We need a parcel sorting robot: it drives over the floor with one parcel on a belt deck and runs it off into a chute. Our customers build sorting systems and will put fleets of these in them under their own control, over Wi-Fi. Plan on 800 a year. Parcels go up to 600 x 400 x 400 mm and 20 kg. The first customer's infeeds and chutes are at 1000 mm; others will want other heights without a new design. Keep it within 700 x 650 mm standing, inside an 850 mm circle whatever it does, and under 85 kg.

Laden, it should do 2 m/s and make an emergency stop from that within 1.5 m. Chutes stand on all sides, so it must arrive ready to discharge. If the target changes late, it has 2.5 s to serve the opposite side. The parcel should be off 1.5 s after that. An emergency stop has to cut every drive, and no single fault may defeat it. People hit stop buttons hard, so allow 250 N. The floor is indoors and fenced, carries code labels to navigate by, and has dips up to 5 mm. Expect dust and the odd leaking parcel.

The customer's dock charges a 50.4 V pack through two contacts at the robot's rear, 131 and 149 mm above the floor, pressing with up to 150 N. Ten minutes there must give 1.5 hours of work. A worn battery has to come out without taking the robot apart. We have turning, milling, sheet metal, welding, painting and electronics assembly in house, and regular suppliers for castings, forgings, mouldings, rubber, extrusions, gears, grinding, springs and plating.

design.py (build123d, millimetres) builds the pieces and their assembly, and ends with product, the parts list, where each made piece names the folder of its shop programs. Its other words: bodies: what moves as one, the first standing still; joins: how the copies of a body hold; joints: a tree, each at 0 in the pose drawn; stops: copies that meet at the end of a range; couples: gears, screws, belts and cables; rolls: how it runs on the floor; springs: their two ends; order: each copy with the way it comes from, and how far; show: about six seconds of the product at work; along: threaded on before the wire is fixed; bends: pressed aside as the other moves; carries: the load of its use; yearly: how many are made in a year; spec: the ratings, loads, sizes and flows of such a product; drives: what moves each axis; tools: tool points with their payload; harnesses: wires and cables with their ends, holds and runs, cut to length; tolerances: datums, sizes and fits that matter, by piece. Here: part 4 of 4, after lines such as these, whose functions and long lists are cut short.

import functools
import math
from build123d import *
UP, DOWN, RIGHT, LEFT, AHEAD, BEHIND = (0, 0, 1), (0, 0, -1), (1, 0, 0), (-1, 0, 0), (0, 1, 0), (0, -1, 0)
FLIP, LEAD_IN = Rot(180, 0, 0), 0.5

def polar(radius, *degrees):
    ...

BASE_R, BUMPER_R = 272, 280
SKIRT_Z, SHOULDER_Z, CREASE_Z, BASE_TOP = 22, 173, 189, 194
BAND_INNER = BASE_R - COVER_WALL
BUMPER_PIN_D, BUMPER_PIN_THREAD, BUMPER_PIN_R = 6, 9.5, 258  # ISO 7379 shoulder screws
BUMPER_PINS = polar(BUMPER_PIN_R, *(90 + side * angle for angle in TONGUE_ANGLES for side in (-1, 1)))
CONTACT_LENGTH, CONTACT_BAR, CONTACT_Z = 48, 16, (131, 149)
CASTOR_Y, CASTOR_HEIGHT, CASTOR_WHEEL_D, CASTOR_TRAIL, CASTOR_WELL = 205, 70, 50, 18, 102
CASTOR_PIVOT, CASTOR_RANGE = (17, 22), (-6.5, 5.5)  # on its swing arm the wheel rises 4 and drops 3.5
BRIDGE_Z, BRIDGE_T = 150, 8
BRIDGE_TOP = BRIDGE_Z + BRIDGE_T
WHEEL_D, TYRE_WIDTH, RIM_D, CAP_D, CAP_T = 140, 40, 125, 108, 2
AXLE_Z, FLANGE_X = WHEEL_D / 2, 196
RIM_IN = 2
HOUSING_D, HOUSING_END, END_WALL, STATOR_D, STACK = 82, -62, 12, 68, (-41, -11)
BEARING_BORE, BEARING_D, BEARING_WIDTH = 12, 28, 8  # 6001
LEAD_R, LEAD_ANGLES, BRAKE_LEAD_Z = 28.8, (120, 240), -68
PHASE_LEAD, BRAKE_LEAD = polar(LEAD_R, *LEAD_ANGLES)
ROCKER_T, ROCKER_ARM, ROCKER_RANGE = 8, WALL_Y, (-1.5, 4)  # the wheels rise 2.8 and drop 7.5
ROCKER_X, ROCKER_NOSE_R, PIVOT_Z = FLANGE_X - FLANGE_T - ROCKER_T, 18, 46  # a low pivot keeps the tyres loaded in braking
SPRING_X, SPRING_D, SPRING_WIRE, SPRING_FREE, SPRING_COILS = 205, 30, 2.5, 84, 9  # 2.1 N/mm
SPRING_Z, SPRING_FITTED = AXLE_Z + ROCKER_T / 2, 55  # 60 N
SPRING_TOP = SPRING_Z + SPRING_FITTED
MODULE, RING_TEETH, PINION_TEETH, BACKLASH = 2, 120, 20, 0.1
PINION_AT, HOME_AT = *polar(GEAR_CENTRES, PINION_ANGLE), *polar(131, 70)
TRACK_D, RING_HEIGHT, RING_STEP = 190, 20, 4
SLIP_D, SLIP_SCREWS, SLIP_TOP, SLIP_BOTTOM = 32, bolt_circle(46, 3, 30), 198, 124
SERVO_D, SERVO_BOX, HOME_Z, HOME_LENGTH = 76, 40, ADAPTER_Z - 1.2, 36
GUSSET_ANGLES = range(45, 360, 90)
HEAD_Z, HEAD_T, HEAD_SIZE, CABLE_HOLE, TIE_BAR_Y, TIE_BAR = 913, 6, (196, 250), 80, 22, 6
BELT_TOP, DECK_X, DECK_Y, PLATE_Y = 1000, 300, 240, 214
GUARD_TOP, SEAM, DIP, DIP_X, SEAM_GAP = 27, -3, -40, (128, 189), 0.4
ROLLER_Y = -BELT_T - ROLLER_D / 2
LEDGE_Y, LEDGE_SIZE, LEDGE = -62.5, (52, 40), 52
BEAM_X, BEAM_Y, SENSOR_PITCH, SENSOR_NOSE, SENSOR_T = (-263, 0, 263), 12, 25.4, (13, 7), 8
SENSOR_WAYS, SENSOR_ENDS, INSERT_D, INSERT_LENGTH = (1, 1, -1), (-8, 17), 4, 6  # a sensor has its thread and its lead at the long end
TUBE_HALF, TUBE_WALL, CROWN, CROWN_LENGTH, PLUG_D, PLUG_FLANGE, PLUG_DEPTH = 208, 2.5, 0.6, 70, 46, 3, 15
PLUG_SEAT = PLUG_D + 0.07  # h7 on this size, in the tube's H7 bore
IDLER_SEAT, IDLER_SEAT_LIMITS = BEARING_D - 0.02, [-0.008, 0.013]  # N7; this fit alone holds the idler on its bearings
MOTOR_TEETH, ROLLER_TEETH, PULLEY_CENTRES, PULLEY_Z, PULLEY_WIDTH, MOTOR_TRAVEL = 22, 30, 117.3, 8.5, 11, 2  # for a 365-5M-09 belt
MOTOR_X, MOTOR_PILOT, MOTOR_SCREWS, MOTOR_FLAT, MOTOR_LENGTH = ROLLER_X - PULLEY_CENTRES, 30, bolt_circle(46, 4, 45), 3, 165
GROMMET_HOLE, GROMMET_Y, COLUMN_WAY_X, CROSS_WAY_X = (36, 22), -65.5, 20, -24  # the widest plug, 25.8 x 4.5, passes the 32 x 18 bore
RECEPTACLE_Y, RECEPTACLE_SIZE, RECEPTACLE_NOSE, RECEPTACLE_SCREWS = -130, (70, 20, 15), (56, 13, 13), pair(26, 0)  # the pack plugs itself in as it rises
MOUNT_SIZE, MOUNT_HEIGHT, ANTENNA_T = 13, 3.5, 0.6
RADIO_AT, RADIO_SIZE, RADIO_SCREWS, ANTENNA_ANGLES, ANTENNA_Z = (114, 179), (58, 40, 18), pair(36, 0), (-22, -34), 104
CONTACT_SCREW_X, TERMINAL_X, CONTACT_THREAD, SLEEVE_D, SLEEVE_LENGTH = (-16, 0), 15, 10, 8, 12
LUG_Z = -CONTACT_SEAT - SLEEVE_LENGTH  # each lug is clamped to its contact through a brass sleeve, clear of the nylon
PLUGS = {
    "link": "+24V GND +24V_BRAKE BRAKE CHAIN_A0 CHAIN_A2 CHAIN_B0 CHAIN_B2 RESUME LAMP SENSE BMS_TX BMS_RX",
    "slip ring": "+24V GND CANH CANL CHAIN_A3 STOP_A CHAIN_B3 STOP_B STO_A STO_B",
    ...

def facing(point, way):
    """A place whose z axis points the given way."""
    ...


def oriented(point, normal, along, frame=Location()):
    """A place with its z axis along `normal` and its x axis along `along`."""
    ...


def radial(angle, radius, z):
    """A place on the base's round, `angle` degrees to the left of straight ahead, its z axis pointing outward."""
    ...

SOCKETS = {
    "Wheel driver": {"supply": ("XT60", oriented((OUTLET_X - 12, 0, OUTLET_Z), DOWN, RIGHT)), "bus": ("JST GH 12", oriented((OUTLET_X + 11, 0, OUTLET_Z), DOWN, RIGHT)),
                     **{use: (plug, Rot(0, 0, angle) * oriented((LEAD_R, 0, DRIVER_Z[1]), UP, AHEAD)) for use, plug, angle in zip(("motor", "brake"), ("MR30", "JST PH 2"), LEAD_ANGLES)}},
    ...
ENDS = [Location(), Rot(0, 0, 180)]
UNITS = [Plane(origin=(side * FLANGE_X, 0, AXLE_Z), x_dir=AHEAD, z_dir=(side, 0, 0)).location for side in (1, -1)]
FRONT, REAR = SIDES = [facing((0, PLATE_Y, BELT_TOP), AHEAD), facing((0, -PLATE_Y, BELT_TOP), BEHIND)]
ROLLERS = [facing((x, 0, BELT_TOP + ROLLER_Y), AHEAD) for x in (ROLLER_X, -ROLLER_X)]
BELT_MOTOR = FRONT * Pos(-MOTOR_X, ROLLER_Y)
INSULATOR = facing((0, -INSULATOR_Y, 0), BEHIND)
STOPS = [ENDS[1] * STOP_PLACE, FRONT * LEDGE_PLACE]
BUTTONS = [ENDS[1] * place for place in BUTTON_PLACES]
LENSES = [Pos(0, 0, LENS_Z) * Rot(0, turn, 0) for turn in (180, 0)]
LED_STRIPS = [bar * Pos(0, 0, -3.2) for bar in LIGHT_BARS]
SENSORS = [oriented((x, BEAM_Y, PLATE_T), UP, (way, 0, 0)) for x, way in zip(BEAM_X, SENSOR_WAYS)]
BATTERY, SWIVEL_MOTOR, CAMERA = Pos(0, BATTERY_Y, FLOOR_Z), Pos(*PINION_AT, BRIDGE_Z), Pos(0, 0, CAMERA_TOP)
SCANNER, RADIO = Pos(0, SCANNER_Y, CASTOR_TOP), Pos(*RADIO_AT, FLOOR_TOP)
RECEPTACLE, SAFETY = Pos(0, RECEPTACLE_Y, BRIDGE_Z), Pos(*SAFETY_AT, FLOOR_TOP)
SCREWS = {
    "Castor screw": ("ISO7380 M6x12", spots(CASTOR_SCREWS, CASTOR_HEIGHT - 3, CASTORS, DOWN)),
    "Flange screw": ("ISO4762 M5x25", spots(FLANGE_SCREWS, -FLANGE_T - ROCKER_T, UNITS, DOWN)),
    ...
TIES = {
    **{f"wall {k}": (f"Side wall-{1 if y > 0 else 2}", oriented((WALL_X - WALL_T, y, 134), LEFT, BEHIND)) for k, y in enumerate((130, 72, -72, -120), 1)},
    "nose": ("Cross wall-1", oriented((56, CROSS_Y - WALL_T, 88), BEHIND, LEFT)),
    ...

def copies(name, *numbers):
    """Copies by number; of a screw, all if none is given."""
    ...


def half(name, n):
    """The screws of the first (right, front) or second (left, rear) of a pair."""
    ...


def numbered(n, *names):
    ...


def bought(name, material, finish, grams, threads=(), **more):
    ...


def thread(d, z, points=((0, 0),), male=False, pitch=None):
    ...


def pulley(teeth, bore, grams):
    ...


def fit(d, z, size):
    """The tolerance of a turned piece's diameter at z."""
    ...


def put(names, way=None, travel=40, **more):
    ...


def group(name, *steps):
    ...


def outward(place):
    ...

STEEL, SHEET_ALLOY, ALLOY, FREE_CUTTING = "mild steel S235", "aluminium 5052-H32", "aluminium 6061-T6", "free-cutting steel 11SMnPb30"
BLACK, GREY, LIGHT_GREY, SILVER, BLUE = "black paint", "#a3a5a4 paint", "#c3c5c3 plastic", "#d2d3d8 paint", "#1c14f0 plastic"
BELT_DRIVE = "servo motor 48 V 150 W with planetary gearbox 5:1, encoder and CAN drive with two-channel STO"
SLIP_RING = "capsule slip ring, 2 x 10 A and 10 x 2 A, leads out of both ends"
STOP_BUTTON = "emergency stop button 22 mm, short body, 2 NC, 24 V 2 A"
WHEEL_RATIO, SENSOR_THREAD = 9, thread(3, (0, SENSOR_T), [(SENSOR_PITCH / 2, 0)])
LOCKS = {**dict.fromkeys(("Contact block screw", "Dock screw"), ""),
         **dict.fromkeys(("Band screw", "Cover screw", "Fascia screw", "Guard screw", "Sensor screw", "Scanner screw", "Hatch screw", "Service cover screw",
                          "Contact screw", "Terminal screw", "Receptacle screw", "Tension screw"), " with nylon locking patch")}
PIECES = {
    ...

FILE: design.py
    "Slip ring rotor": bought(SLIP_RING, ALLOY, "aluminium", 60),
    "Home switch": bought("inductive proximity switch M8 x 1, flush, range 2, NPN, 24 V", "stainless steel 304", "stainless steel", 12, thread(8, (0, -32), male=True, pitch=1)),
    "Switch nut": {"bought": "ISO4035 M8x1"},
    "Contact strip": bought("safety edge with two contact chains, normally closed, 24 V 0.5 A", "TPE", "black rubber", 60),
    "Bumper screw": bought("shoulder screw ISO 7379 6 x 40, M5, with nylon locking patch", "alloy steel 42CrMo4", "blackened steel", 13, thread(5, (0, -BUMPER_PIN_THREAD), male=True)),
    "Base LED strip": bought("self-adhesive LED strip, blue, 24 V 1 W", "PET", "white plastic", 4),
    "Deck LED strip": bought("self-adhesive LED strip, blue, 24 V 2 W", "PET", "white plastic", 8),
    "Base stop button": bought(STOP_BUTTON, "PA6", "#c8281e plastic", 22, thread(22, (0, -9), male=True, pitch=1)),
    "Deck stop button": bought(STOP_BUTTON + ", for a collar", "PA6", "#c8281e plastic", 22, thread(22, (0, -9), male=True, pitch=1)),
    "Stop collar": bought("yellow collar 40 mm for a stop button", "PA6", "#f0d020 plastic", 3),
    "Stop ring nut": bought("ring nut M22 x 1", "PA6", "black plastic", 2, thread(22, (0, -5), pitch=1)),
    "Reset button": bought("momentary push button 19 mm, 1 NO, 24 V 2 A", "stainless steel 304", "stainless steel", 18, thread(19, (0, -14), male=True, pitch=1)),
    "Power button": bought("latching push button 19 mm, contact 60 V 0.5 A, blue lamp 24 V", "stainless steel 304", BLUE, 18, thread(19, (0, -14), male=True, pitch=1)),
    "Release switch": bought("key switch 19 mm, two maintained positions, 1 NO mechanically linked with 2 positive-opening NC, 24 V DC-13 1 A", "PA6", "black plastic", 20,
                             thread(19, (0, -14), male=True, pitch=1)),
    "Button nut": bought("panel nut M19 x 1", "brass C360", "nickel", 3, thread(19, (0, 3), pitch=1)),
    "Cover pillar": bought("hexagon spacer M4 x 28, male-female", STEEL, "zinc steel", 12, thread(4, (0, -8), male=True) + thread(4, (28, 18))),
    "Chassis nut": {"bought": "CLINCH M6"},
    "Clinch nut": {"bought": "CLINCH M4", "material": "stainless steel 420", "finish": "stainless steel"},  # the hardened kind, which clinches into the stainless bed
    "Tray nut": {"bought": "CLINCH M4"},
    "Grommet": bought("oval open grommet, bore 32 x 18, for a 36 x 22 hole in 4 mm", "rubber EPDM", "black rubber", 3),
    "Guard insert": {"bought": f"INSERT M3x{INSERT_LENGTH}"},
    "Conveyor belt": bought("endless conveyor belt 420 x 1222 x 2, antistatic PVC on polyester", "PVC", "#4a4a4e plastic", 1200),  # stretched 3 on its rollers
    "Belt gearmotor": bought(BELT_DRIVE, ALLOY, "black paint", 1050, thread(4, (0, -10), MOTOR_SCREWS)),
    "Belt output shaft": bought(BELT_DRIVE, "alloy steel 42CrMo4", "steel", 15),
    "Motor pulley": pulley(MOTOR_TEETH, 8, 25),
    "Roller pulley": pulley(ROLLER_TEETH, BEARING_BORE, 42),
    "Toothed belt": bought("toothed belt HTD 365-5M-09", "rubber CR", "black rubber", 12),
    "Beam emitter": bought("flat through-beam photoelectric sensor, emitter, 24 V 10 mA, with M3 bush", "PC", "#2a0c0c plastic", 5, SENSOR_THREAD),
    "Beam receiver": bought("flat through-beam photoelectric sensor, NPN receiver, 24 V 10 mA, with M3 bush", "PC", "#2a0c0c plastic", 5, SENSOR_THREAD),
    "Tie mount": bought("self-adhesive cable tie mount 13 x 13", "PA6", "white plastic", 0.4),
    **{name: {"bought": standard + LOCKS.get(name, " with thread lock"), "finish": "zinc steel"} for name, (standard, _) in SCREWS.items()},
}

BODIES, JOINS, JOINTS, STOPS_AT, BENDS, COUPLES, SPRINGS, DRIVES = {"base": ["Floor plate-1"]}, [], [], [], [], [], [], []


def hinge(name, on, moves, at, axis, **more):
    JOINTS.append({"name": name, "type": "hinge", "on": on, "moves": moves, "at": list(at), "axis": list(axis), **more})


def join(how, first, *others):
    JOINS.extend([other, first, how] for other in others)


BODIES["rockers"] = ["Anti-roll bar-1"]
hinge("rockers", "base", "rockers", (FLANGE_X, ROCKER_ARM, PIVOT_Z), RIGHT, range=list(ROCKER_RANGE))  # they drop only where the floor dips
for n, side, x in ((1, "right", 1), (2, "left", -1)):
    rocker, wheel, rotor, both = "rockers", f"{side} wheel", f"{side} rotor", (2 * n - 1, 2 * n)
    BODIES[rocker] += [*numbered(n, "Rocker", "Rocker hub", "Spring seat", "Motor housing", "Stator", "Reducer case", "Brake", "Wheel driver", "Driver cover"),
                       *numbered(n, "Pivot bearing outer", "Circlip"), *copies("Rotor bearing outer", *both), *copies("Driver pillar", 3 * n - 2, 3 * n - 1, 3 * n),
                       *half("Flange screw", n), *half("Brake screw", n), *half("Driver cover screw", n)]
    BODIES[wheel] = [*numbered(n, "Reducer output", "Wheel rim", "Tyre", "Hub cap"), *half("Wheel screw", n), *half("Cap screw", n)]
    BODIES[rotor] = [*numbered(n, "Rotor shaft", "Rotor", "Reducer sun", "Brake hub", "Magnet holder", "Encoder magnet"), *copies("Rotor bearing inner", *both)]
    hinge(wheel, rocker, wheel, (x * (FLANGE_X + RIM_IN + TYRE_WIDTH / 2), 0, AXLE_Z), RIGHT)
    hinge(rotor, rocker, rotor, (x * (FLANGE_X + sum(STACK) / 2), 0, AXLE_Z), RIGHT)
    STOPS_AT += [{"joint": rocker, "at": at, "between": numbered(n, "Spring seat", stop)} for at, stop in zip(ROCKER_RANGE, ("Ride pad", "Rubber buffer"))]
    BENDS.append(numbered(n, "Ride pad", "Spring seat"))
    COUPLES.append({"follows": rotor, "drive": wheel, "ratio": WHEEL_RATIO, "between": numbered(n, "Reducer sun", "Reducer output"), "unit": True})
    SPRINGS.append({"copy": f"Spring-{n}", "from": ["base", [x * SPRING_X, -ROCKER_ARM, SPRING_TOP]], "to": [rocker, [x * SPRING_X, -ROCKER_ARM, SPRING_Z]]})
    DRIVES.append({"joint": wheel, "by": numbered(n, "Stator", "Rotor"), "rated": 13, "peak": 32, "speed": 2050, "brake": True})
    join("weld", *numbered(n, "Rocker", "Rocker hub", "Spring seat"), "Anti-roll bar-1")
    join("press", *numbered(n, "Rocker hub", "Pivot bearing outer"))
    join("press", *numbered(n, "Spring post", "Rubber buffer", "Ride pad"))
    join("glue", *numbered(n, "Motor housing", "Stator"))
    join("press", *numbered(n, "Rotor shaft", "Rotor"), *copies("Rotor bearing inner", *both))
    join("glue", *numbered(n, "Magnet holder", "Rotor shaft", "Encoder magnet"))
    join("overmould", *numbered(n, "Wheel rim", "Tyre"))

for n, end, y in ((1, "front", CASTOR_Y), (2, "rear", -CASTOR_Y)):
    fork, arm, wheel = f"{end} castor", f"{end} castor arm", f"{end} castor wheel"
    BODIES[fork], BODIES[arm], BODIES[wheel] = numbered(n, "Castor fork", "Castor spring"), [f"Castor arm-{n}"], [f"Castor wheel-{n}"]
    hinge(fork, "base", fork, (0, y, CASTOR_HEIGHT - 8), UP)
    hinge(arm, fork, arm, (0, y + CASTOR_PIVOT[0], CASTOR_PIVOT[1]), RIGHT, range=list(CASTOR_RANGE))
    hinge(wheel, arm, wheel, (0, y - CASTOR_TRAIL, CASTOR_WHEEL_D / 2), RIGHT)
    STOPS_AT += [{"joint": arm, "at": at, "between": numbered(n, "Castor arm", stop)} for at, stop in zip(CASTOR_RANGE, ("Castor spring", "Castor fork"))]
    BENDS.append(numbered(n, "Castor spring", "Castor arm"))
    join("weld", "Floor plate-1", *numbered(n, "Cross wall", "Castor bridge", "Pivot lug", "Bumper rail"), *copies("Side wall", n, n + 2))  # stitched MIG fillets
    join("weld", f"Cross wall-{n}", *copies("Side wall", n, 5 - n))
    join("press", f"Guard-{n}", *copies("Guard insert", 3 * n - 2, 3 * n - 1, 3 * n))  # pressed in hot
    join("glue", "Front band-1", *numbered(n, "Base lens", "Antenna"))
    join("glue", *numbered(n, "Base lens", "Base LED strip"))
    join("glue", *numbered(n, "Light bar", "Guard", "Deck LED strip"))
    join("press", f"Roller stub-{n}", "Roller tube-1", f"Roller bearing inner-{n}")
    join("press", f"Idler cup-{n}", "Roller tube-2", f"Roller bearing outer-{n + 2}")

POWER_STANDOFFS, CONTROL_STANDOFFS, DECK_STANDOFFS = copies("Standoff", *range(1, 9)), copies("Standoff", *range(9, 14)), copies("Standoff", *range(14, 18))
FOOT_GUSSETS, HEAD_GUSSETS = copies("Gusset", 1, 3, 5, 7), copies("Gusset", 2, 4, 6, 8)
join("weld", "Castor bridge-2", "Contact stand-1")
join("weld", "Column-1", "Disc-1", "Head plate-1", *FOOT_GUSSETS, *HEAD_GUSSETS)  # TIG fillets, dressed smooth
join("weld", "Disc-1", *FOOT_GUSSETS)
join("weld", "Head plate-1", *HEAD_GUSSETS)
join("glue", "Battery-1", *copies("Foam pad", 1, 2))
join("press", "Adapter plate-1", "Spigot-1")
# Standoffs and nuts clinch themselves into the sheet as they are pressed in
STRAP_NUTS = copies("Tray nut", 1, 2, 3, 4)
CHASSIS_NUTS = {**{f"Side wall-{n}": copies("Chassis nut", 2 * n - 1, 2 * n) for n in (1, 2, 3, 4)},
                **{f"Castor bridge-{n}": copies("Chassis nut", *range(4 * n + 5, 4 * n + 9)) for n in (1, 2)}}
for carrier, nuts in CHASSIS_NUTS.items():
    join("press", carrier, *nuts)
join("press", "Battery strap-1", *STRAP_NUTS)
join("press", "Power tray-1", *POWER_STANDOFFS)
join("press", "Controller shelf-1", *CONTROL_STANDOFFS)
join("press", "Rear plate-1", *DECK_STANDOFFS)
join("press", "Slider bed-1", *copies("Clinch nut", 1, 2, 3, 4))
join("press", "Undertray-1", *copies("Clinch nut", 5, 6, 7, 8))
TIE_MOUNTS = copies("Tie mount", *range(1, len(TIES) + 1))
for mount, (carrier, _) in zip(TIE_MOUNTS, TIES.values()):
    join("glue", carrier, mount)

BODIES["pinion"] = numbered(1, "Swivel output shaft", "Pinion", "Pinion washer", "Pinion screw")
BODIES["deck"] = [
    *numbered(1, "Slewing gear ring", "Adapter plate", "Spigot", "Slip ring rotor", "Disc", "Column", "Head plate", "Front plate", "Rear plate", "Slider bed", "Undertray",
              "Idler axle", "Conveyor belt", "Toothed belt", "Belt gearmotor", "Deck board", "Front fascia", "Rear fascia", "Deck stop button", "Stop collar", "Stop bracket"),
    *[c for n in (1, 2) for c in numbered(n, "Cross member", "Deck joist", "Roller bearing outer", "Bearing housing", "Tension block", "Guard", "Light bar", "Deck LED strip")],
    *FOOT_GUSSETS, *HEAD_GUSSETS, *DECK_STANDOFFS, "Stop ring nut-2", *copies("Roller bearing inner", 3, 4), *copies("Clinch nut", *range(1, 9)), *copies("Grommet", 1, 2, 3, 4),
    *copies("Beam emitter", 1, 2, 3), *copies("Beam receiver", 1, 2, 3), *copies("Guard insert", *range(1, 7)),
    *[mount for mount, (_, place) in zip(TIE_MOUNTS, TIES.values()) if place.position.Z > BASE_TOP],
    *[c for name in ("Adapter", "Disc", "Frame", "Sheet", "Housing", "Belt motor", "Block", "Tension", "Deck board", "Deck", "Sensor", "Guard", "Fascia", "Stop bracket") for c in copies(f"{name} screw")]]
BODIES["drive roller"] = ["Roller tube-1", "Roller pulley-1", "Set screw-1", *copies("Roller stub", 1, 2), *copies("Roller bearing inner", 1, 2)]
BODIES["idler roller"] = ["Roller tube-2", *copies("Idler cup", 1, 2), *copies("Roller bearing outer", 3, 4)]
BODIES["motor pulley"] = ["Belt output shaft-1", "Motor pulley-1", "Set screw-2"]
hinge("swivel", "base", "deck", (0, 0, BRIDGE_TOP + RING_HEIGHT / 2), UP)
hinge("pinion", "base", "pinion", (*PINION_AT, BRIDGE_Z), UP)
hinge("belt", "deck", "drive roller", ROLLERS[0].position, AHEAD)
hinge("idler", "deck", "idler roller", ROLLERS[1].position, AHEAD)
hinge("belt motor", "deck", "motor pulley", BELT_MOTOR.position, AHEAD)
# The slewing ring is shifted in its screw holes to set the backlash.
COUPLES += [
    {"follows": "pinion", "drive": "swivel", "ratio": -RING_TEETH / PINION_TEETH, "between": ["Pinion-1", "Slewing gear ring-1"]},
    {"follows": "idler", "drive": "belt", "between": ["Roller tube-2", "Roller tube-1"], "belt": "Conveyor belt-1"},
    {"follows": "belt motor", "drive": "belt", "between": ["Motor pulley-1", "Roller pulley-1"], "belt": "Toothed belt-1"}]
DRIVES += [
    {"joint": "swivel", "by": ["Swivel gearmotor-1", "Swivel output shaft-1"], "rated": 15, "peak": 45, "speed": 180, "brake": True},  # limits set in its drive
    {"joint": "belt", "by": ["Belt gearmotor-1", "Belt output shaft-1"], "rated": 2.7, "peak": 5, "speed": 2200}]


def wheel_unit_groups(n, out, inward):
    """The parts of one wheel unit that are built on the bench."""
    rear, front = 2 * n - 1, 2 * n
    return [
        group(f"rotor {n}", put(f"Rotor shaft-{n}"), put(f"Rotor-{n}", out, 70), put(numbered(front, "Rotor bearing outer", "Rotor bearing inner"), out),
              put(numbered(rear, "Rotor bearing outer", "Rotor bearing inner"), inward)),
        group(f"wheel {n}", put(f"Wheel rim-{n}"), put(f"Tyre-{n}", out, 50)),
        group(f"motor {n}", put(f"Motor housing-{n}"), put(f"Stator-{n}", out, 60), put(f"@rotor {n}", out, 100), put(numbered(n, "Reducer case", "Reducer sun", "Reducer output"), out),
              put(numbered(n, "Brake", "Brake hub"), inward), put(half("Brake screw", n), inward), put(f"Magnet holder-{n}", inward), put(f"Encoder magnet-{n}", inward),
              put(copies("Driver pillar", 3 * n - 2, 3 * n - 1, 3 * n), inward), put(f"Wheel driver-{n}", inward), put(f"Driver cover-{n}", inward, 50), put(half("Driver cover screw", n), inward))]


def rocker_steps(n, out, inward):
    return [put(f"Rocker-{n}", out), put(f"Rocker hub-{n}", out), put(f"Spring seat-{n}", out)]


def wheel_unit_steps(n, out, inward):
    return [put(numbered(n, "Pivot bearing outer", "Pivot bearing inner"), out), put(f"Circlip-{n}", out), put(f"@motor {n}", out, 130), put(half("Flange screw", n), inward, 130),
            put(f"@wheel {n}", out, 50), put(half("Wheel screw", n), out), put(f"Hub cap-{n}", out), put(half("Cap screw", n), out)]


def suspension_steps(n, out, inward):
    return [put(f"Pivot pin-{n}", out, 80), put(f"Pin nut-{n}", inward), put(f"Spring post-{n}", UP, 140), put(f"Post screw-{n}", DOWN, 19),
            *[put(name, UP, 90) for name in numbered(n, "Ride pad", "Spring", "Spring cap", "Preload nut")]]


def both_sides(steps):
    return steps(1, RIGHT, LEFT) + steps(2, LEFT, RIGHT)


def roller_steps(n, way):
    """What carries the rollers on one side plate of the deck."""
    return [put(f"Bearing housing-{n}", way), put(half("Housing screw", n), way), put(f"Tension block-{n}", way), put(half("Block screw", n), way), put(f"Tension screw-{n}", LEFT, 50)]


def sensor_steps(n, sensor, way, back):
    return [step for k in (1, 2, 3) for step in (put(f"{sensor}-{k}", way), put(half("Sensor screw", n)[k - 1], back))]


def tie_steps(*carriers):
    return [put(mount, outward(place), 15) for mount, (carrier, place) in zip(TIE_MOUNTS, TIES.values()) if carrier in carriers]


def trim_steps(n, way, back):
    return [group(f"guard {n}", put(f"Guard-{n}"), put(copies("Guard insert", 3 * n - 2, 3 * n - 1, 3 * n), back), put(f"Light bar-{n}", back), put(f"Deck LED strip-{n}", back)),
            put(f"@guard {n}", way), put(half("Guard screw", n), back)]


ORDER = [
    *[group(f"{carrier} with nuts", put(carrier), put(nuts, DOWN if "wall" in carrier else UP)) for carrier, nuts in CHASSIS_NUTS.items()],
    put("Floor plate-1"), put(copies("Cross wall", 1, 2), UP), *[put(f"@Side wall-{n} with nuts", UP, 90) for n in (1, 2, 3, 4)], put(copies("Pivot lug", 1, 2), UP),
    *[put(f"@Castor bridge-{n} with nuts", UP, 90) for n in (1, 2)], put("Contact stand-1", UP), put(copies("Bumper rail", 1, 2), UP, 130),
    *[put(numbered(n, "Castor plate", "Castor fork", "Castor arm", "Castor spring", "Castor wheel"), DOWN, 70) for n in (1, 2)], put(copies("Castor screw"), DOWN, 70),
    *tie_steps("Side wall-1", "Side wall-2", "Side wall-3", "Cross wall-1", "Cross wall-2"),
    *both_sides(wheel_unit_groups), group("rockers", put("Anti-roll bar-1"), *both_sides(rocker_steps)),
    group("axle", put("@rockers"), *both_sides(wheel_unit_steps), put("Pivot sleeve-1", LEFT)),
    put(copies("Rubber buffer", 1, 2), UP), put("@axle", UP, 170), put("Pivot sleeve-2", RIGHT), *both_sides(suspension_steps),
    group("front bumper", put("Bumper-1"), put("Contact strip-1", BEHIND)), group("rear bumper", put("Bumper-2"), put("Contact strip-2", AHEAD)),
    put("@front bumper", AHEAD, 60), put("@rear bumper", BEHIND, 60), put(copies("Bumper screw", *range(1, 2 * len(BUMPER_PINS) + 1)), UP, 70),
    group("charging block", put("Contact block-1"), put(copies("Charging contact", 1, 2), BEHIND), put(copies("Contact screw"), AHEAD),
          put(copies("Terminal sleeve", 1, 2), AHEAD), put(copies("Terminal screw"), AHEAD)),
    put("@charging block", BEHIND), put(copies("Contact block screw"), AHEAD),
    group("camera", put("Camera bracket-1"), put("Floor camera-1", DOWN, 100), put(copies("Camera screw"), UP), *tie_steps("Camera bracket-1")), put("@camera", UP, 130),
    group("power tray", put("Power tray-1"), put(POWER_STANDOFFS, DOWN)), put("@power tray", UP, 100), put(copies("Power tray screw"), UP),
    put("Power board-1", UP, 100), put(copies("Base board screw", *range(1, 9)), UP),
    put(["Radio-1", "Safety relay-1"], UP, 130), put(copies("Floor screw"), UP), put("Laser scanner-1", UP), put(copies("Scanner screw"), UP),
    group("bridge", put("Bridge plate-1"), put(["Swivel gearmotor-1", "Swivel output shaft-1"], DOWN), put(copies("Gearbox screw"), DOWN, 130),
          put(["Slewing inner ring-1", "Slewing gear ring-1"], UP), put(copies("Slewing screw"), UP), put("Pinion-1", UP), put("Pinion washer-1", UP), put("Pinion screw-1", UP),
          put(["Slip ring stator-1", "Slip ring rotor-1"], UP, 70), put(copies("Slip ring screw"), UP), put("Home switch-1", DOWN), put("Switch nut-1", UP),
          put(copies("Cover pillar", 1, 2, 3, 4), UP), put("Receptacle-1", DOWN), *tie_steps("Bridge plate-1"), put(copies("Receptacle screw"), UP)),
    put("@bridge", UP, 130), put(copies("Bridge screw"), UP),
    group("controller", put("Controller shelf-1"), put(CONTROL_STANDOFFS, DOWN), put("Controller board-1", UP), put(copies("Base board screw", *range(9, 14)), UP)),
    put("@controller", UP, 80), put(copies("Shelf screw"), AHEAD),
    group("adapter", put("Adapter plate-1"), put("Spigot-1", DOWN)), put("@adapter", UP), put(copies("Adapter screw"), UP),
    group("strap", put("Battery strap-1"), put(STRAP_NUTS, UP)),
    group("battery", put("Battery tray-1"), put("Battery-1", UP), put(copies("Foam pad", 1, 2), UP), put("@strap", UP, 130), put(copies("Strap screw"), DOWN)),
    put("@battery", DOWN, 130), put(copies("Hatch screw"), DOWN), put("Service cover-1", DOWN), put(copies("Service cover screw"), DOWN),
    group("front band", put("Front band-1"), put(copies("Base lens", 1, 2), BEHIND), put(copies("Base LED strip", 1, 2), BEHIND), put(copies("Antenna", 1, 2), BEHIND)),
    put("@front band", AHEAD, 60),
    group("rear band", put("Rear band-1"), put("Base stop button-1", outward(STOPS[0])), put("Stop ring nut-1", outward(STOPS[0] * FLIP)),
          put(["Reset button-1", "Power button-1", "Release switch-1"], outward(BUTTONS[0])), put(copies("Button nut", 1, 2, 3), outward(BUTTONS[0] * FLIP))),
    put("@rear band", BEHIND, 60), put("Dock screw-1", BEHIND), *[put(name, outward(place)) for name, place in zip(copies("Band screw"), SCREWS["Band screw"][1])],
    group("column", put("Column-1"), *[put(copies("Gusset", 2 * k + 1, 2 * k + 2), (*polar(1, angle)[0], 0)) for k, angle in enumerate(GUSSET_ANGLES)],
          put("Disc-1", DOWN), put("Head plate-1", UP)),
    put("@column", UP), put(copies("Disc screw"), UP),
    *[put(f"Cover-{n}", path=[[0, 0, 4], [0, 300 * way, 0]]) for n, way in ((1, 1), (2, -1))], put(copies("Cover screw"), UP),  # they come off with the column in place
    group("drive roller", put("Roller tube-1"), put("Roller stub-1", AHEAD), put("Roller stub-2", BEHIND),
          put(numbered(1, "Roller bearing outer", "Roller bearing inner"), AHEAD), put(numbered(2, "Roller bearing outer", "Roller bearing inner"), BEHIND)),
    group("idler roller", put("Roller tube-2"), put("Idler cup-1", AHEAD), put("Idler cup-2", BEHIND), put(numbered(3, "Roller bearing outer", "Roller bearing inner"), AHEAD),
          put("Idler axle-1", BEHIND, 460), put(numbered(4, "Roller bearing outer", "Roller bearing inner"), BEHIND)),
    group("bed", put("Slider bed-1"), put(copies("Clinch nut", 1, 2), BEHIND), put(copies("Clinch nut", 3, 4), AHEAD)),
    group("undertray", put("Undertray-1"), put(copies("Clinch nut", 5, 6), BEHIND), put(copies("Clinch nut", 7, 8), AHEAD), *tie_steps("Undertray-1")),
    group("rear plate", put("Rear plate-1"), put(DECK_STANDOFFS, AHEAD), put(copies("Grommet", 2, 3, 4), BEHIND), *sensor_steps(2, "Beam receiver", BEHIND, AHEAD), *tie_steps("Rear plate-1")),
    group("deck", put("Front plate-1"), put("Grommet-1", AHEAD), *sensor_steps(1, "Beam emitter", AHEAD, BEHIND), *tie_steps("Front plate-1"),
          put("Stop bracket-1", AHEAD), put(copies("Stop bracket screw"), AHEAD),
          put(["Belt gearmotor-1", "Belt output shaft-1"], BEHIND), put(copies("Belt motor screw"), AHEAD),
          put(copies("Cross member", 1, 2) + copies("Deck joist", 1, 2), BEHIND), put(half("Frame screw", 1), AHEAD), *tie_steps("Cross member-1"),
          put("@undertray", DOWN), put(copies("Sheet screw", 3, 4), AHEAD),  # the harnesses are tied in now, with the frame open from above
          put("@drive roller", BEHIND), put("@idler roller", BEHIND), *roller_steps(1, AHEAD), put("@bed", path=[[0, -10, 0], [0, 0, 60]]), put(copies("Sheet screw", 1, 2), AHEAD),
          put("Conveyor belt-1", BEHIND, 460), put("@rear plate", BEHIND), put(half("Frame screw", 2), BEHIND), put(half("Sheet screw", 2), BEHIND), *roller_steps(2, BEHIND),
          put(["Roller pulley-1", "Motor pulley-1"], AHEAD), put(copies("Set screw"), LEFT, 25), put("Toothed belt-1", in_place="wound"),
          put("Deck board-1", BEHIND), put(copies("Deck board screw"), BEHIND)),
    put("@deck", UP), put(copies("Deck screw"), DOWN),
    *trim_steps(1, AHEAD, BEHIND), *trim_steps(2, BEHIND, AHEAD),
    group("front fascia", put("Front fascia-1"), put("Stop collar-1", outward(STOPS[1])), put("Deck stop button-1", outward(STOPS[1])),
          put("Stop ring nut-2", outward(STOPS[1] * FLIP))),
    put("@front fascia", AHEAD), put(half("Fascia screw", 1), AHEAD), put("Rear fascia-1", BEHIND), put(half("Fascia screw", 2), BEHIND),
]


# Wiring
#
# Rail        Source                                                 Current
# +48V        50.4 V battery, charged to 57.4 V; 40 A fuse, AWG8     29 A: wheels 12 A each (20 A fuse, AWG12), swivel 4 A (7.5 A, AWG18), converters 0.7 A (2 A);
#                                                                    at a standstill, belt 3 A (5 A, AWG20)
# +24V        converter on the power board, off below 42 V           0.85 A of 1 A
# +24V_BRAKE  second converter on the power board, off below 31 V    0.6 A of 1 A
# +5V         converter on the controller                            0.4 A of 1 A
#
# The power button works the pack's own output switch, which precharges the rail; with it off, the pack's pins are dead.
# No contact lies between pack and drives, so braking current always flows back into the cells, and the encoders stay alive through a stop.
# The pack keeps the charging contacts dead until it is docked.
#
# Wheel motors hang on their wheel drivers (motor leads), which carry the encoders (wheel supply, drive bus) and pass BRAKE on in copper (brake leads).
# The swivel's motor, brake and encoder hang on its own drive (swivel supply, drive bus), as do the belt's (deck supply, slip ring, column, belt servo).
# Camera, home switch, scanner, radio, front bumper and base lights reach the controller; the rear buttons, rear bumper and pack reach it through the
# power board (board link); light beams, light bars and the deck's stop button reach the deck board.
#
# Stop channels A and B each run from the safety relay through base button, release switch, rear bumper, front bumper and deck button, and back.
# When either opens, the relay drops STO_A and STO_B, which cuts the torque of all four drives, and opens BRAKE, which applies the wheel brakes.
# It stays off until the reset button is pressed and let go. The controller's brake switch lies in series with it, and can only apply the brakes.
# To roll a stopped robot away, the release switch is turned with its key: it opens both stop channels, and only then feeds BRAKE.
# Should that contact weld, its linked openers cannot close, and the relay cannot be reset. Turning the key back starts nothing: that takes the reset button.


def within(frame, *points):
    return [tuple((frame * Pos(p)).position) for p in points]


def on_board(board, n, **more):
    return {"board": f"{board} board-1", "ref": f"J{n}", **more}


def on_unit(copy, by, place, **more):
    return {"on": copy, "by": by, "at": tuple(place.position), "out": outward(place), "row": tuple(place.x_axis.direction), **more}


def plugged(unit, frame, use="main", n=1, **more):
    plug, place = SOCKETS[unit][use]
    return on_unit(f"{unit}-{n}", plug, frame * place, **more)


def lead(copy, at, out, frame=Location()):
    return on_unit(copy, "lead", frame * facing(at, out))


def inline_plug(mate, out):
    """The deck parts from the column at this pair, which lifts out of the tube on the column's loop."""
    return {"by": "Micro-Fit 2x6", "at": (0, -20, HEAD_Z - 95), "out": out, "row": RIGHT, "mates": f"{mate}.pair", "body": "deck"}


def run(*via, cover=None):
    return {"via": list(via), **({"cover": cover} if cover else {})}


def harness(name, after, ends, runs, wires, bundle=5, **more_holds):
    """The ties that the runs name become its holds; `more_holds` adds others, or words to these."""
    holds = {tie: {"tie": mount, "at": within(place, (0, 0, MOUNT_HEIGHT + 0.2 + bundle / 2))[0], "along": tuple(place.x_axis.direction)}
             for mount, (tie, (_, place)) in zip(TIE_MOUNTS, TIES.items()) if any(tie in way["via"] for way in runs)}
    return {"name": name, "after": after, "ends": ends, "holds": {**holds, **{tie: {**holds.get(tie, {}), **words} for tie, words in more_holds.items()}}, "runs": runs, "wires": wires}


def wire(net, start, end, size="AWG26", amps=0.2):
    colours = {"+": "red", "GND": "black", "CANH": "yellow", "CANL": "green", "CHAIN": "orange", "STO": "orange", "BRAKE": "violet", "U": "yellow", "V": "green", "W": "blue", "": "white"}
    return [net, start, end, f"{size} {next(colour for first, colour in colours.items() if net.startswith(first))}", amps]


def line_amps(net):
    return 0.6 if "BRAKE" in net else 0.1


def fan_out(plug, size="AWG26", amps=0.2, **pins):
    """The wires from a board's plug, in the order of its pins, to so many pins of each end."""
    far = [f"{end}.{pin + 1}" for end, count in pins.items() for pin in range(count)]
    return [wire(net, f"board.{k + 1}", far[k], size, amps if net in ("+24V", "GND") else line_amps(net)) for k, net in enumerate(PLUGS[plug].split())]


def servo_wires(plug, start, end):
    """A two-row plug whose first pin in each row carries the belt servo's current."""
    nets = PLUGS[plug].split()
    return [wire(net, f"{start}.{k + 1}", f"{end}.{k + 1}", *(("AWG24 PTFE",) if k % (len(nets) // 2) else ("AWG20 PTFE", 3))) for k, net in enumerate(nets)]


def supply(name, laid, outlet, load, way, net, size, amps, bundle, **board_end):
    return harness(name, laid, {"board": on_board("Power", outlet, keyed="by a coloured sleeve at each end", **board_end), "load": load}, [run("board", *way, "load")],
                   [wire(pole, f"board.{pin}", f"load.{pin}", f"{size} silicone", amps) for pin, pole in ((1, "GND"), (2, net))], bundle)


def wheel_driver(n, use, **more):
    return plugged("Wheel driver", UNITS[n - 1], use, n, **more)

def wheel_leads(n, side):
    """The phase leads get their plug after they have passed the housing's end wall."""
    stator, brake = lead(f"Stator-{n}", (*PHASE_LEAD, STACK[0] - 5), DOWN, UNITS[n - 1]), lead(f"Brake-{n}", (*BRAKE_LEAD, BRAKE_LEAD_Z), DOWN, UNITS[n - 1])
    return [harness(f"{side} motor leads", f"Wheel driver-{n}", {"stator": stator, "driver": wheel_driver(n, "motor", fitted_in_place=True)}, [run("stator", 32, "driver")],
                    [wire(phase, f"stator.{k}", f"driver.{k}", "AWG16 PTFE", 12) for k, phase in enumerate("UVW", 1)]),
            harness(f"{side} brake leads", f"Wheel driver-{n}", {"brake": brake, "driver": wheel_driver(n, "brake")}, [run("brake", 18, "driver")],
                    [wire(net, f"brake.{k}", f"driver.{k}", amps=0.3) for k, net in enumerate(("BRAKE", "GND"), 1)])]


def deck_ends(n, sensor):
    """The light bar and the three beam sensors of one side; each sensor's lead leaves by its end."""
    beams = {f"beam{k}": lead(f"{sensor}-{k}", (SENSOR_ENDS[1], 0, SENSOR_T / 2), RIGHT, SIDES[n - 1] * place) for k, place in enumerate(SENSORS, 1)}
    return {**beams, "bar": plugged("Deck LED strip", LED_STRIPS[n - 1], n=n)}


def antenna_lead(n, x, *way):
    ends = {"radio": on_unit("Radio-1", "U.FL", RADIO * Pos(x, 14, RADIO_SIZE[2]), exit=AHEAD, keyed="either port serves"),
            "antenna": lead(f"Antenna-{n}", (0, 0, 0), DOWN, radial(ANTENNA_ANGLES[n - 1], BAND_INNER - ANTENNA_T, ANTENNA_Z))}
    return {"name": f"Antenna lead {n}", "after": BATTERY_IN, "ends": ends, "runs": [run("radio", *way, "antenna")], "cables": [{"kind": "coax", "d": 1.13, "from": "radio", "to": "antenna"}]}


BUS = ("board", "swivel", "left", "right")  # each drive passes the bus on; the right wheel's and the belt's terminate it
SERVICE_LOOP = [(26, 20, -30), (28, 18, -100), (18, 6, -165), (2, -18, -150)]  # lets the plug pair come 200 above the head plate
BAR_LOOP = [(-95, 17, 16), (-114, 6, 17), (-102, -12, 17)]  # lets a guard come off far enough to unplug its light
ON_BENCH, BRIDGE_ON, CONTROLLER_ON, BATTERY_IN = "Receptacle screw-1", "Bridge screw-1", "Shelf screw-1", "Hatch screw-1"  # the bridge is wired before it goes on
DECK_OPEN, DECK_SHUT = "Sheet screw-4", "Deck board screw-1"
HARNESSES = [
    *wheel_leads(1, "Right"), *wheel_leads(2, "Left"),
    supply("Battery lead", ON_BENCH, 1, lead("Receptacle-1", (-RECEPTACLE_SIZE[0] / 2, 0, -7.5), LEFT, RECEPTACLE),
           [120, (-130, -189, 99), (-132, -152, 133), "bridge 6", 73], "+48V", "AWG8", 29, 11, after=BRIDGE_ON),
    supply("Left wheel supply", "Floor screw-1", 2, wheel_driver(2, "supply"),
           [105, (-62, -174, 130), (-84, -163, 104), "tail", 105, (-142, -158, 102), (-157, -136, 111), "left wall", 205, (-140, -42, 118), (-90, -32, 106), (-58, -26, 82)],
           "+48V_LEFT", "AWG12", 12, 9.2),
    supply("Deck supply", ON_BENCH, 3, lead("Slip ring stator-1", (0, -SLIP_D / 4, SLIP_BOTTOM), DOWN),
           [80, (46, -168, 136), "bridge 5", 76, "bridge 4", 95, (36, -30, 132), (16, -20, 110)], "+48V_DECK", "AWG20", 3, 4, after=BRIDGE_ON),
    supply("Swivel supply", ON_BENCH, 4, plugged("Swivel gearmotor", SWIVEL_MOTOR, "supply"),
           [80, (61, -168, 136), "bridge 3", 76, "bridge 2", 127, (60, 30, 143), "bridge 1", 120, (8, 56, 132), (-12, 76, 95)], "+48V_SWIVEL", "AWG18", 4, 4.6, after=BRIDGE_ON),
    supply("Right wheel supply", "Floor screw-1", 5, wheel_driver(1, "supply"),
           [150, (95, -168, 134), (128, -152, 118), (152, -134, 112), "right wall", 205, (140, -42, 118), (90, -32, 106), (58, -26, 82)], "+48V_RIGHT", "AWG12", 12, 9.2),
    harness("Charging lead", "Terminal screw-1",  # its lugs go under the screws on the bench
            {"pack": on_unit("Receptacle-1", "ferrule", RECEPTACLE * facing((-6, -RECEPTACLE_SIZE[1] / 2, -7.5), BEHIND), pitch=8, after=BRIDGE_ON),
             **{pole: on_unit(f"Terminal screw-{n}", "ring M4", oriented((TERMINAL_X, z, LUG_Z), RIGHT, DOWN, INSULATOR)) for pole, n, z in zip(("minus", "plus"), (1, 2), CONTACT_Z)}},
            [run("pack", 140, (20, -198, 136), (52, -218, 131), "minus"), run("pack", 140, (20, -198, 148), (52, -218, 149), "plus")],
            [wire("GND", "pack.1", "minus.1", "AWG12 silicone", 18), wire("+CHARGE", "pack.2", "plus.1", "AWG12 silicone", 18)]),
    harness("Battery signals", BRIDGE_ON, {"board": on_board("Power", 9), "pack": lead("Receptacle-1", (24, -RECEPTACLE_SIZE[1] / 2, -7.5), BEHIND, RECEPTACLE)},
            [run("board", 75, (24, -163, 128), "pack")], fan_out("battery", pack=5)),
    harness("Board link", "Floor screw-1", {"board": on_board("Controller", 1, after=CONTROLLER_ON), "power": on_board("Power", 6)},
            [run("board", 115, (140, 172, 128), "wall 1", 59, "wall 2", 145, "wall 3", 49, "wall 4", 125, (160, -155, 122), (152, -180, 96), "power", cover="braid")],
            fan_out("link", amps=0.85, power=13), 6),
    harness("Safety relay lead", CONTROLLER_ON, {"board": on_board("Controller", 8), "relay": plugged("Safety relay", SAFETY)},
            [run("board", 100, (-112, 182, 145), (-135, 170, 150), "relay")], fan_out("safety", "AWG24", relay=13)),
    harness("Slip ring signals", ON_BENCH, {"board": on_board("Controller", 2, after=CONTROLLER_ON), "ring": lead("Slip ring stator-1", (0, SLIP_D / 4, SLIP_BOTTOM), DOWN)},
            [run("board", 65, "bridge 7", 125, (-8, 66, 122), (-2, 28, 108), "ring", cover="twisted")], fan_out("slip ring", "AWG24 PTFE", 0.3, ring=10), 4),
    harness("Drive bus", "Floor screw-1",
            {"board": on_board("Controller", 3, after=CONTROLLER_ON), "swivel": plugged("Swivel gearmotor", SWIVEL_MOTOR, "bus", after=BRIDGE_ON),
             "left": wheel_driver(2, "bus", keyed="by a label"), "right": wheel_driver(1, "bus", keyed="by a label")},
            [run(*via, cover="twisted") for via in (("board", 80, (-38, 135, 115), "swivel"), ("swivel", 155, (-36, 100, 68), (-52, 45, 70), "left"),
                                                    ("left", 110, (-66, 14, 82), (-45, 12, 103), "bracket", 110, (45, 12, 103), (66, 14, 82), "right"))],
            [wire(net, f"{a}.{pin if a == 'board' else pin + 6}", f"{b}.{pin}", amps=line_amps(net)) for a, b in zip(BUS, BUS[1:]) for pin, net in enumerate(PLUGS["bus"].split(), 1)], 4),
    harness("Camera and home switch", "Floor screw-1",
            {"board": on_board("Controller", 4, after=CONTROLLER_ON), "camera": plugged("Floor camera", CAMERA), "home": lead("Home switch-1", (*HOME_AT, HOME_Z - HOME_LENGTH), DOWN)},
            [run("board", 85, (74, 138, 118), (76, 140, 94), "nose", 135, (36, 120, 86), (20, 55, 82), "camera"), run("board", 58, (52, 138, 124), "home")],
            fan_out("sensors", camera=4, home=3), 3),
    harness("Scanner lead", CONTROLLER_ON, {"board": on_board("Controller", 7), "scanner": plugged("Laser scanner", SCANNER)},
            [run("board", 85, (-47, 250, 120), (-50, 236, 95), "scanner")], fan_out("scanner", scanner=5)),
    harness("Front left", BATTERY_IN, {"board": on_board("Controller", 5), "light": plugged("Base LED strip", LENSES[1], n=2), "bumper": plugged("Contact strip", ENDS[0])},
            [run("board", 85, (-104, 202, 146), "light"), run("board", 130, (-108, 208, 110), (-124, 200, 60), "bumper")], fan_out("left", light=2, bumper=4)),
    harness("Front right", BATTERY_IN, {"board": on_board("Controller", 6), "radio": plugged("Radio", RADIO), "light": plugged("Base LED strip", LENSES[0])},
            [run("board", 100, (100, 208, 110), "radio"), run("board", 110, (110, 205, 150), (122, 185, 145), (118, 210, 133), "light")], fan_out("right", radio=4, light=2)),
    antenna_lead(1, 0, 145, (98, 220, 55), (72, 212, 80), (88, 222, 102)),
    antenna_lead(2, 20, 145, (128, 210, 52), (112, 192, 75), (134, 196, 102)),
    harness("Base stop lead", BATTERY_IN, {"board": on_board("Power", 7), "stop": plugged("Base stop button", STOPS[0])},
            [run("board", 105, (-72, -185, 118), (-85, -185, 145), "stop")], fan_out("stop", stop=4)),
    harness("Brake release lead", BATTERY_IN, {"board": on_board("Power", 10), "switch": plugged("Release switch", BUTTONS[2])},
            [run("board", 100, (103, -200, 108), (92, -186, 112), (82, -192, 124), "switch")], fan_out("release", switch=6)),
    harness("Rear panel", "@rear bumper",
            {"board": on_board("Power", 8, after=BATTERY_IN), "bumper": plugged("Contact strip", ENDS[1], n=2),
             "reset": plugged("Reset button", BUTTONS[0]), "power": plugged("Power button", BUTTONS[1])},
            [run("board", 130, (112, -208, 108), (128, -210, 80), (124, -198, 55), "bumper"), run("board", 100, (90, -198, 140), (100, -182, 142), "reset"),
             run("board", 105, (112, -185, 108), (124, -166, 115), "power")],
            fan_out("rear", bumper=4, reset=2, power=4)),
    harness("Column", "@column", {"ring": lead("Slip ring rotor-1", (0, 0, SLIP_TOP), UP), "pair": inline_plug("Deck feed", DOWN)},
            [run("ring", 742, (0, 5, 300), (-28, 20, HEAD_Z - 40), "bar", 275, *within(Pos(0, 0, HEAD_Z), *SERVICE_LOOP), "pair", cover="braid")], servo_wires("column", "ring", "pair"),
            bar={"tie": "Head plate-1", "at": (0, TIE_BAR_Y, HEAD_Z - 3.7), "along": RIGHT}),
    harness("Deck feed", DECK_OPEN, {"pair": inline_plug("Column", UP), "board": on_board("Deck", 1, after=DECK_SHUT)},
            [run("pair", 150, (8, -15, HEAD_Z - 10), (17, -32, HEAD_Z + 16), "feed 1", 102, "feed 2",
                 120, *within(REAR, (COLUMN_WAY_X, GROMMET_Y, -10), (COLUMN_WAY_X + 3, GROMMET_Y, 8), (42, -63, 15)), "board", cover="braid")],
            servo_wires("column", "pair", "board")),
    harness("Belt servo", DECK_OPEN, {"board": on_board("Deck", 2, after=DECK_SHUT), "servo": lead("Belt gearmotor-1", (0, 0, -MOTOR_LENGTH), DOWN, BELT_MOTOR)},
            [run("board", 135, *within(REAR, (170, -20, 15), (MOTOR_X + 3, ROLLER_Y, 8), (MOTOR_X, ROLLER_Y, -15)), "member 1", 117, "member 2", 95, "servo", cover="twisted")],
            servo_wires("belt", "board", "servo"), 3),
    harness("Deck front", DECK_OPEN, {"board": on_board("Deck", 3, after=DECK_SHUT), "stop": plugged("Deck stop button", STOPS[1]), **deck_ends(1, "Beam emitter")},
            [run("board", 125, *within(REAR, (100, -28, 13)), "rear", 145, *within(REAR, (-22, -40, 13), (CROSS_WAY_X, GROMMET_Y + 3, 8), (CROSS_WAY_X, GROMMET_Y, -10)),
                 "tray 1", 92, "tray 2", 102, "tray 3", 92, "tray 4",
                 125, *within(FRONT, (-CROSS_WAY_X, GROMMET_Y, -10), (-CROSS_WAY_X, GROMMET_Y + 2, 8), (29, -48, 13)), "front", cover="braid"),
             run("front", 125, *within(FRONT, (50, 2, 9)), "front 1", 120, "beam3"), run("front", 110, *within(FRONT, (0, -3, 9)), "front 2", 102, "front 3", 90, "beam1"),
             run("front", 55, *within(FRONT, (31, 4, 9)), "beam2"), run("front", 156, *within(FRONT, (10, -8, 15), (-18, -10, 15), (-29, -30, 14), (-27, -50, 13), (-10, -62, 18)), "stop"),
             run("front 2", 90, *within(FRONT, *BAR_LOOP), "bar")],
            fan_out("deck front", stop=4, bar=2, beam1=2, beam2=2, beam3=2), rear={"after": DECK_SHUT}),
    harness("Deck rear", DECK_SHUT, {"board": on_board("Deck", 4), **deck_ends(2, "Beam receiver")},
            [run("board", 100, *within(REAR, (138, -25, 16), (122, 5, 11)), "rear 1", 145, *within(REAR, (30, -2, 9), (-20, -1, 9)), "rear 2", 102, "rear 3", 100, "beam1"),
             run("rear 1", 75, "beam2"), run("rear 2", 100, *within(REAR, *BAR_LOOP), "bar"), run("board", 150, *within(REAR, (146, -20, 19), (170, 8, 10)), "beam3")],
            fan_out("deck rear", bar=2, beam1=3, beam2=3, beam3=3), 3),
]

TOLERANCES = {
    "Roller tube": {"features": [fit(PLUG_D, end * (TUBE_HALF - PLUG_DEPTH / 2), "H7") for end in (1, -1)]},
    "Roller stub": {"features": [fit(PLUG_SEAT, -PLUG_DEPTH / 2, "h7")]},
    "Idler cup": {"features": [fit(PLUG_SEAT, -PLUG_DEPTH / 2, "h7"), fit(IDLER_SEAT, 0, IDLER_SEAT_LIMITS)]},
}

product = {
    "name": "Parcel sorting mobile robot with cross-belt deck",
    "yearly": 800,
    "pieces": PIECES,
    "bodies": BODIES,
    "joins": JOINS,
    "joints": JOINTS,
    "stops": STOPS_AT,
    "bends": BENDS,
    "couples": COUPLES,
    "springs": SPRINGS,
    "drives": DRIVES,
    # It also turns on the spot, by running its wheels against each other
    "rolls": {"along": list(AHEAD), "wheels": [["right wheel", "Tyre-1"], ["left wheel", "Tyre-2"], ["front castor wheel", "Castor wheel-1"], ["rear castor wheel", "Castor wheel-2"]]},
    "tools": [{"on": "Conveyor belt-1", "at": [0, 0, BELT_TOP], "payload_kg": 20}],
    "carries": [{"on": ["Slider bed-1"], "newtons": 200}],
    "harnesses": HARNESSES,
    "tolerances": TOLERANCES,
    "order": ORDER,
    "show": [{"move": {"roll": 700}, "seconds": 1.5}, {"move": {"swivel": 90}, "seconds": 1.5}, {"move": {"belt": 1440}, "seconds": 1, "steady": True},
             {"move": {"swivel": 0}, "seconds": 1.5}, {"move": {"roll": 0}, "seconds": 1.5}],
    # The hours are those of a ten-minute charge; a full one lasts five or more
    "spec": {"size": [2 * DECK_X, BUMPER_R + DECK_Y + LEDGE, BELT_TOP + GUARD_TOP], "grams": 75000, "volts": 50.4, "run_hours": 1.5,
             "loads": [{"on": "Deck stop button-1", "newtons": 250, "way": list(DOWN)}, {"on": "Base stop button-1", "newtons": 250, "way": outward(STOPS[0] * FLIP)},
                       {"on": "Charging contact-2", "newtons": 150, "way": list(AHEAD)}]},
}
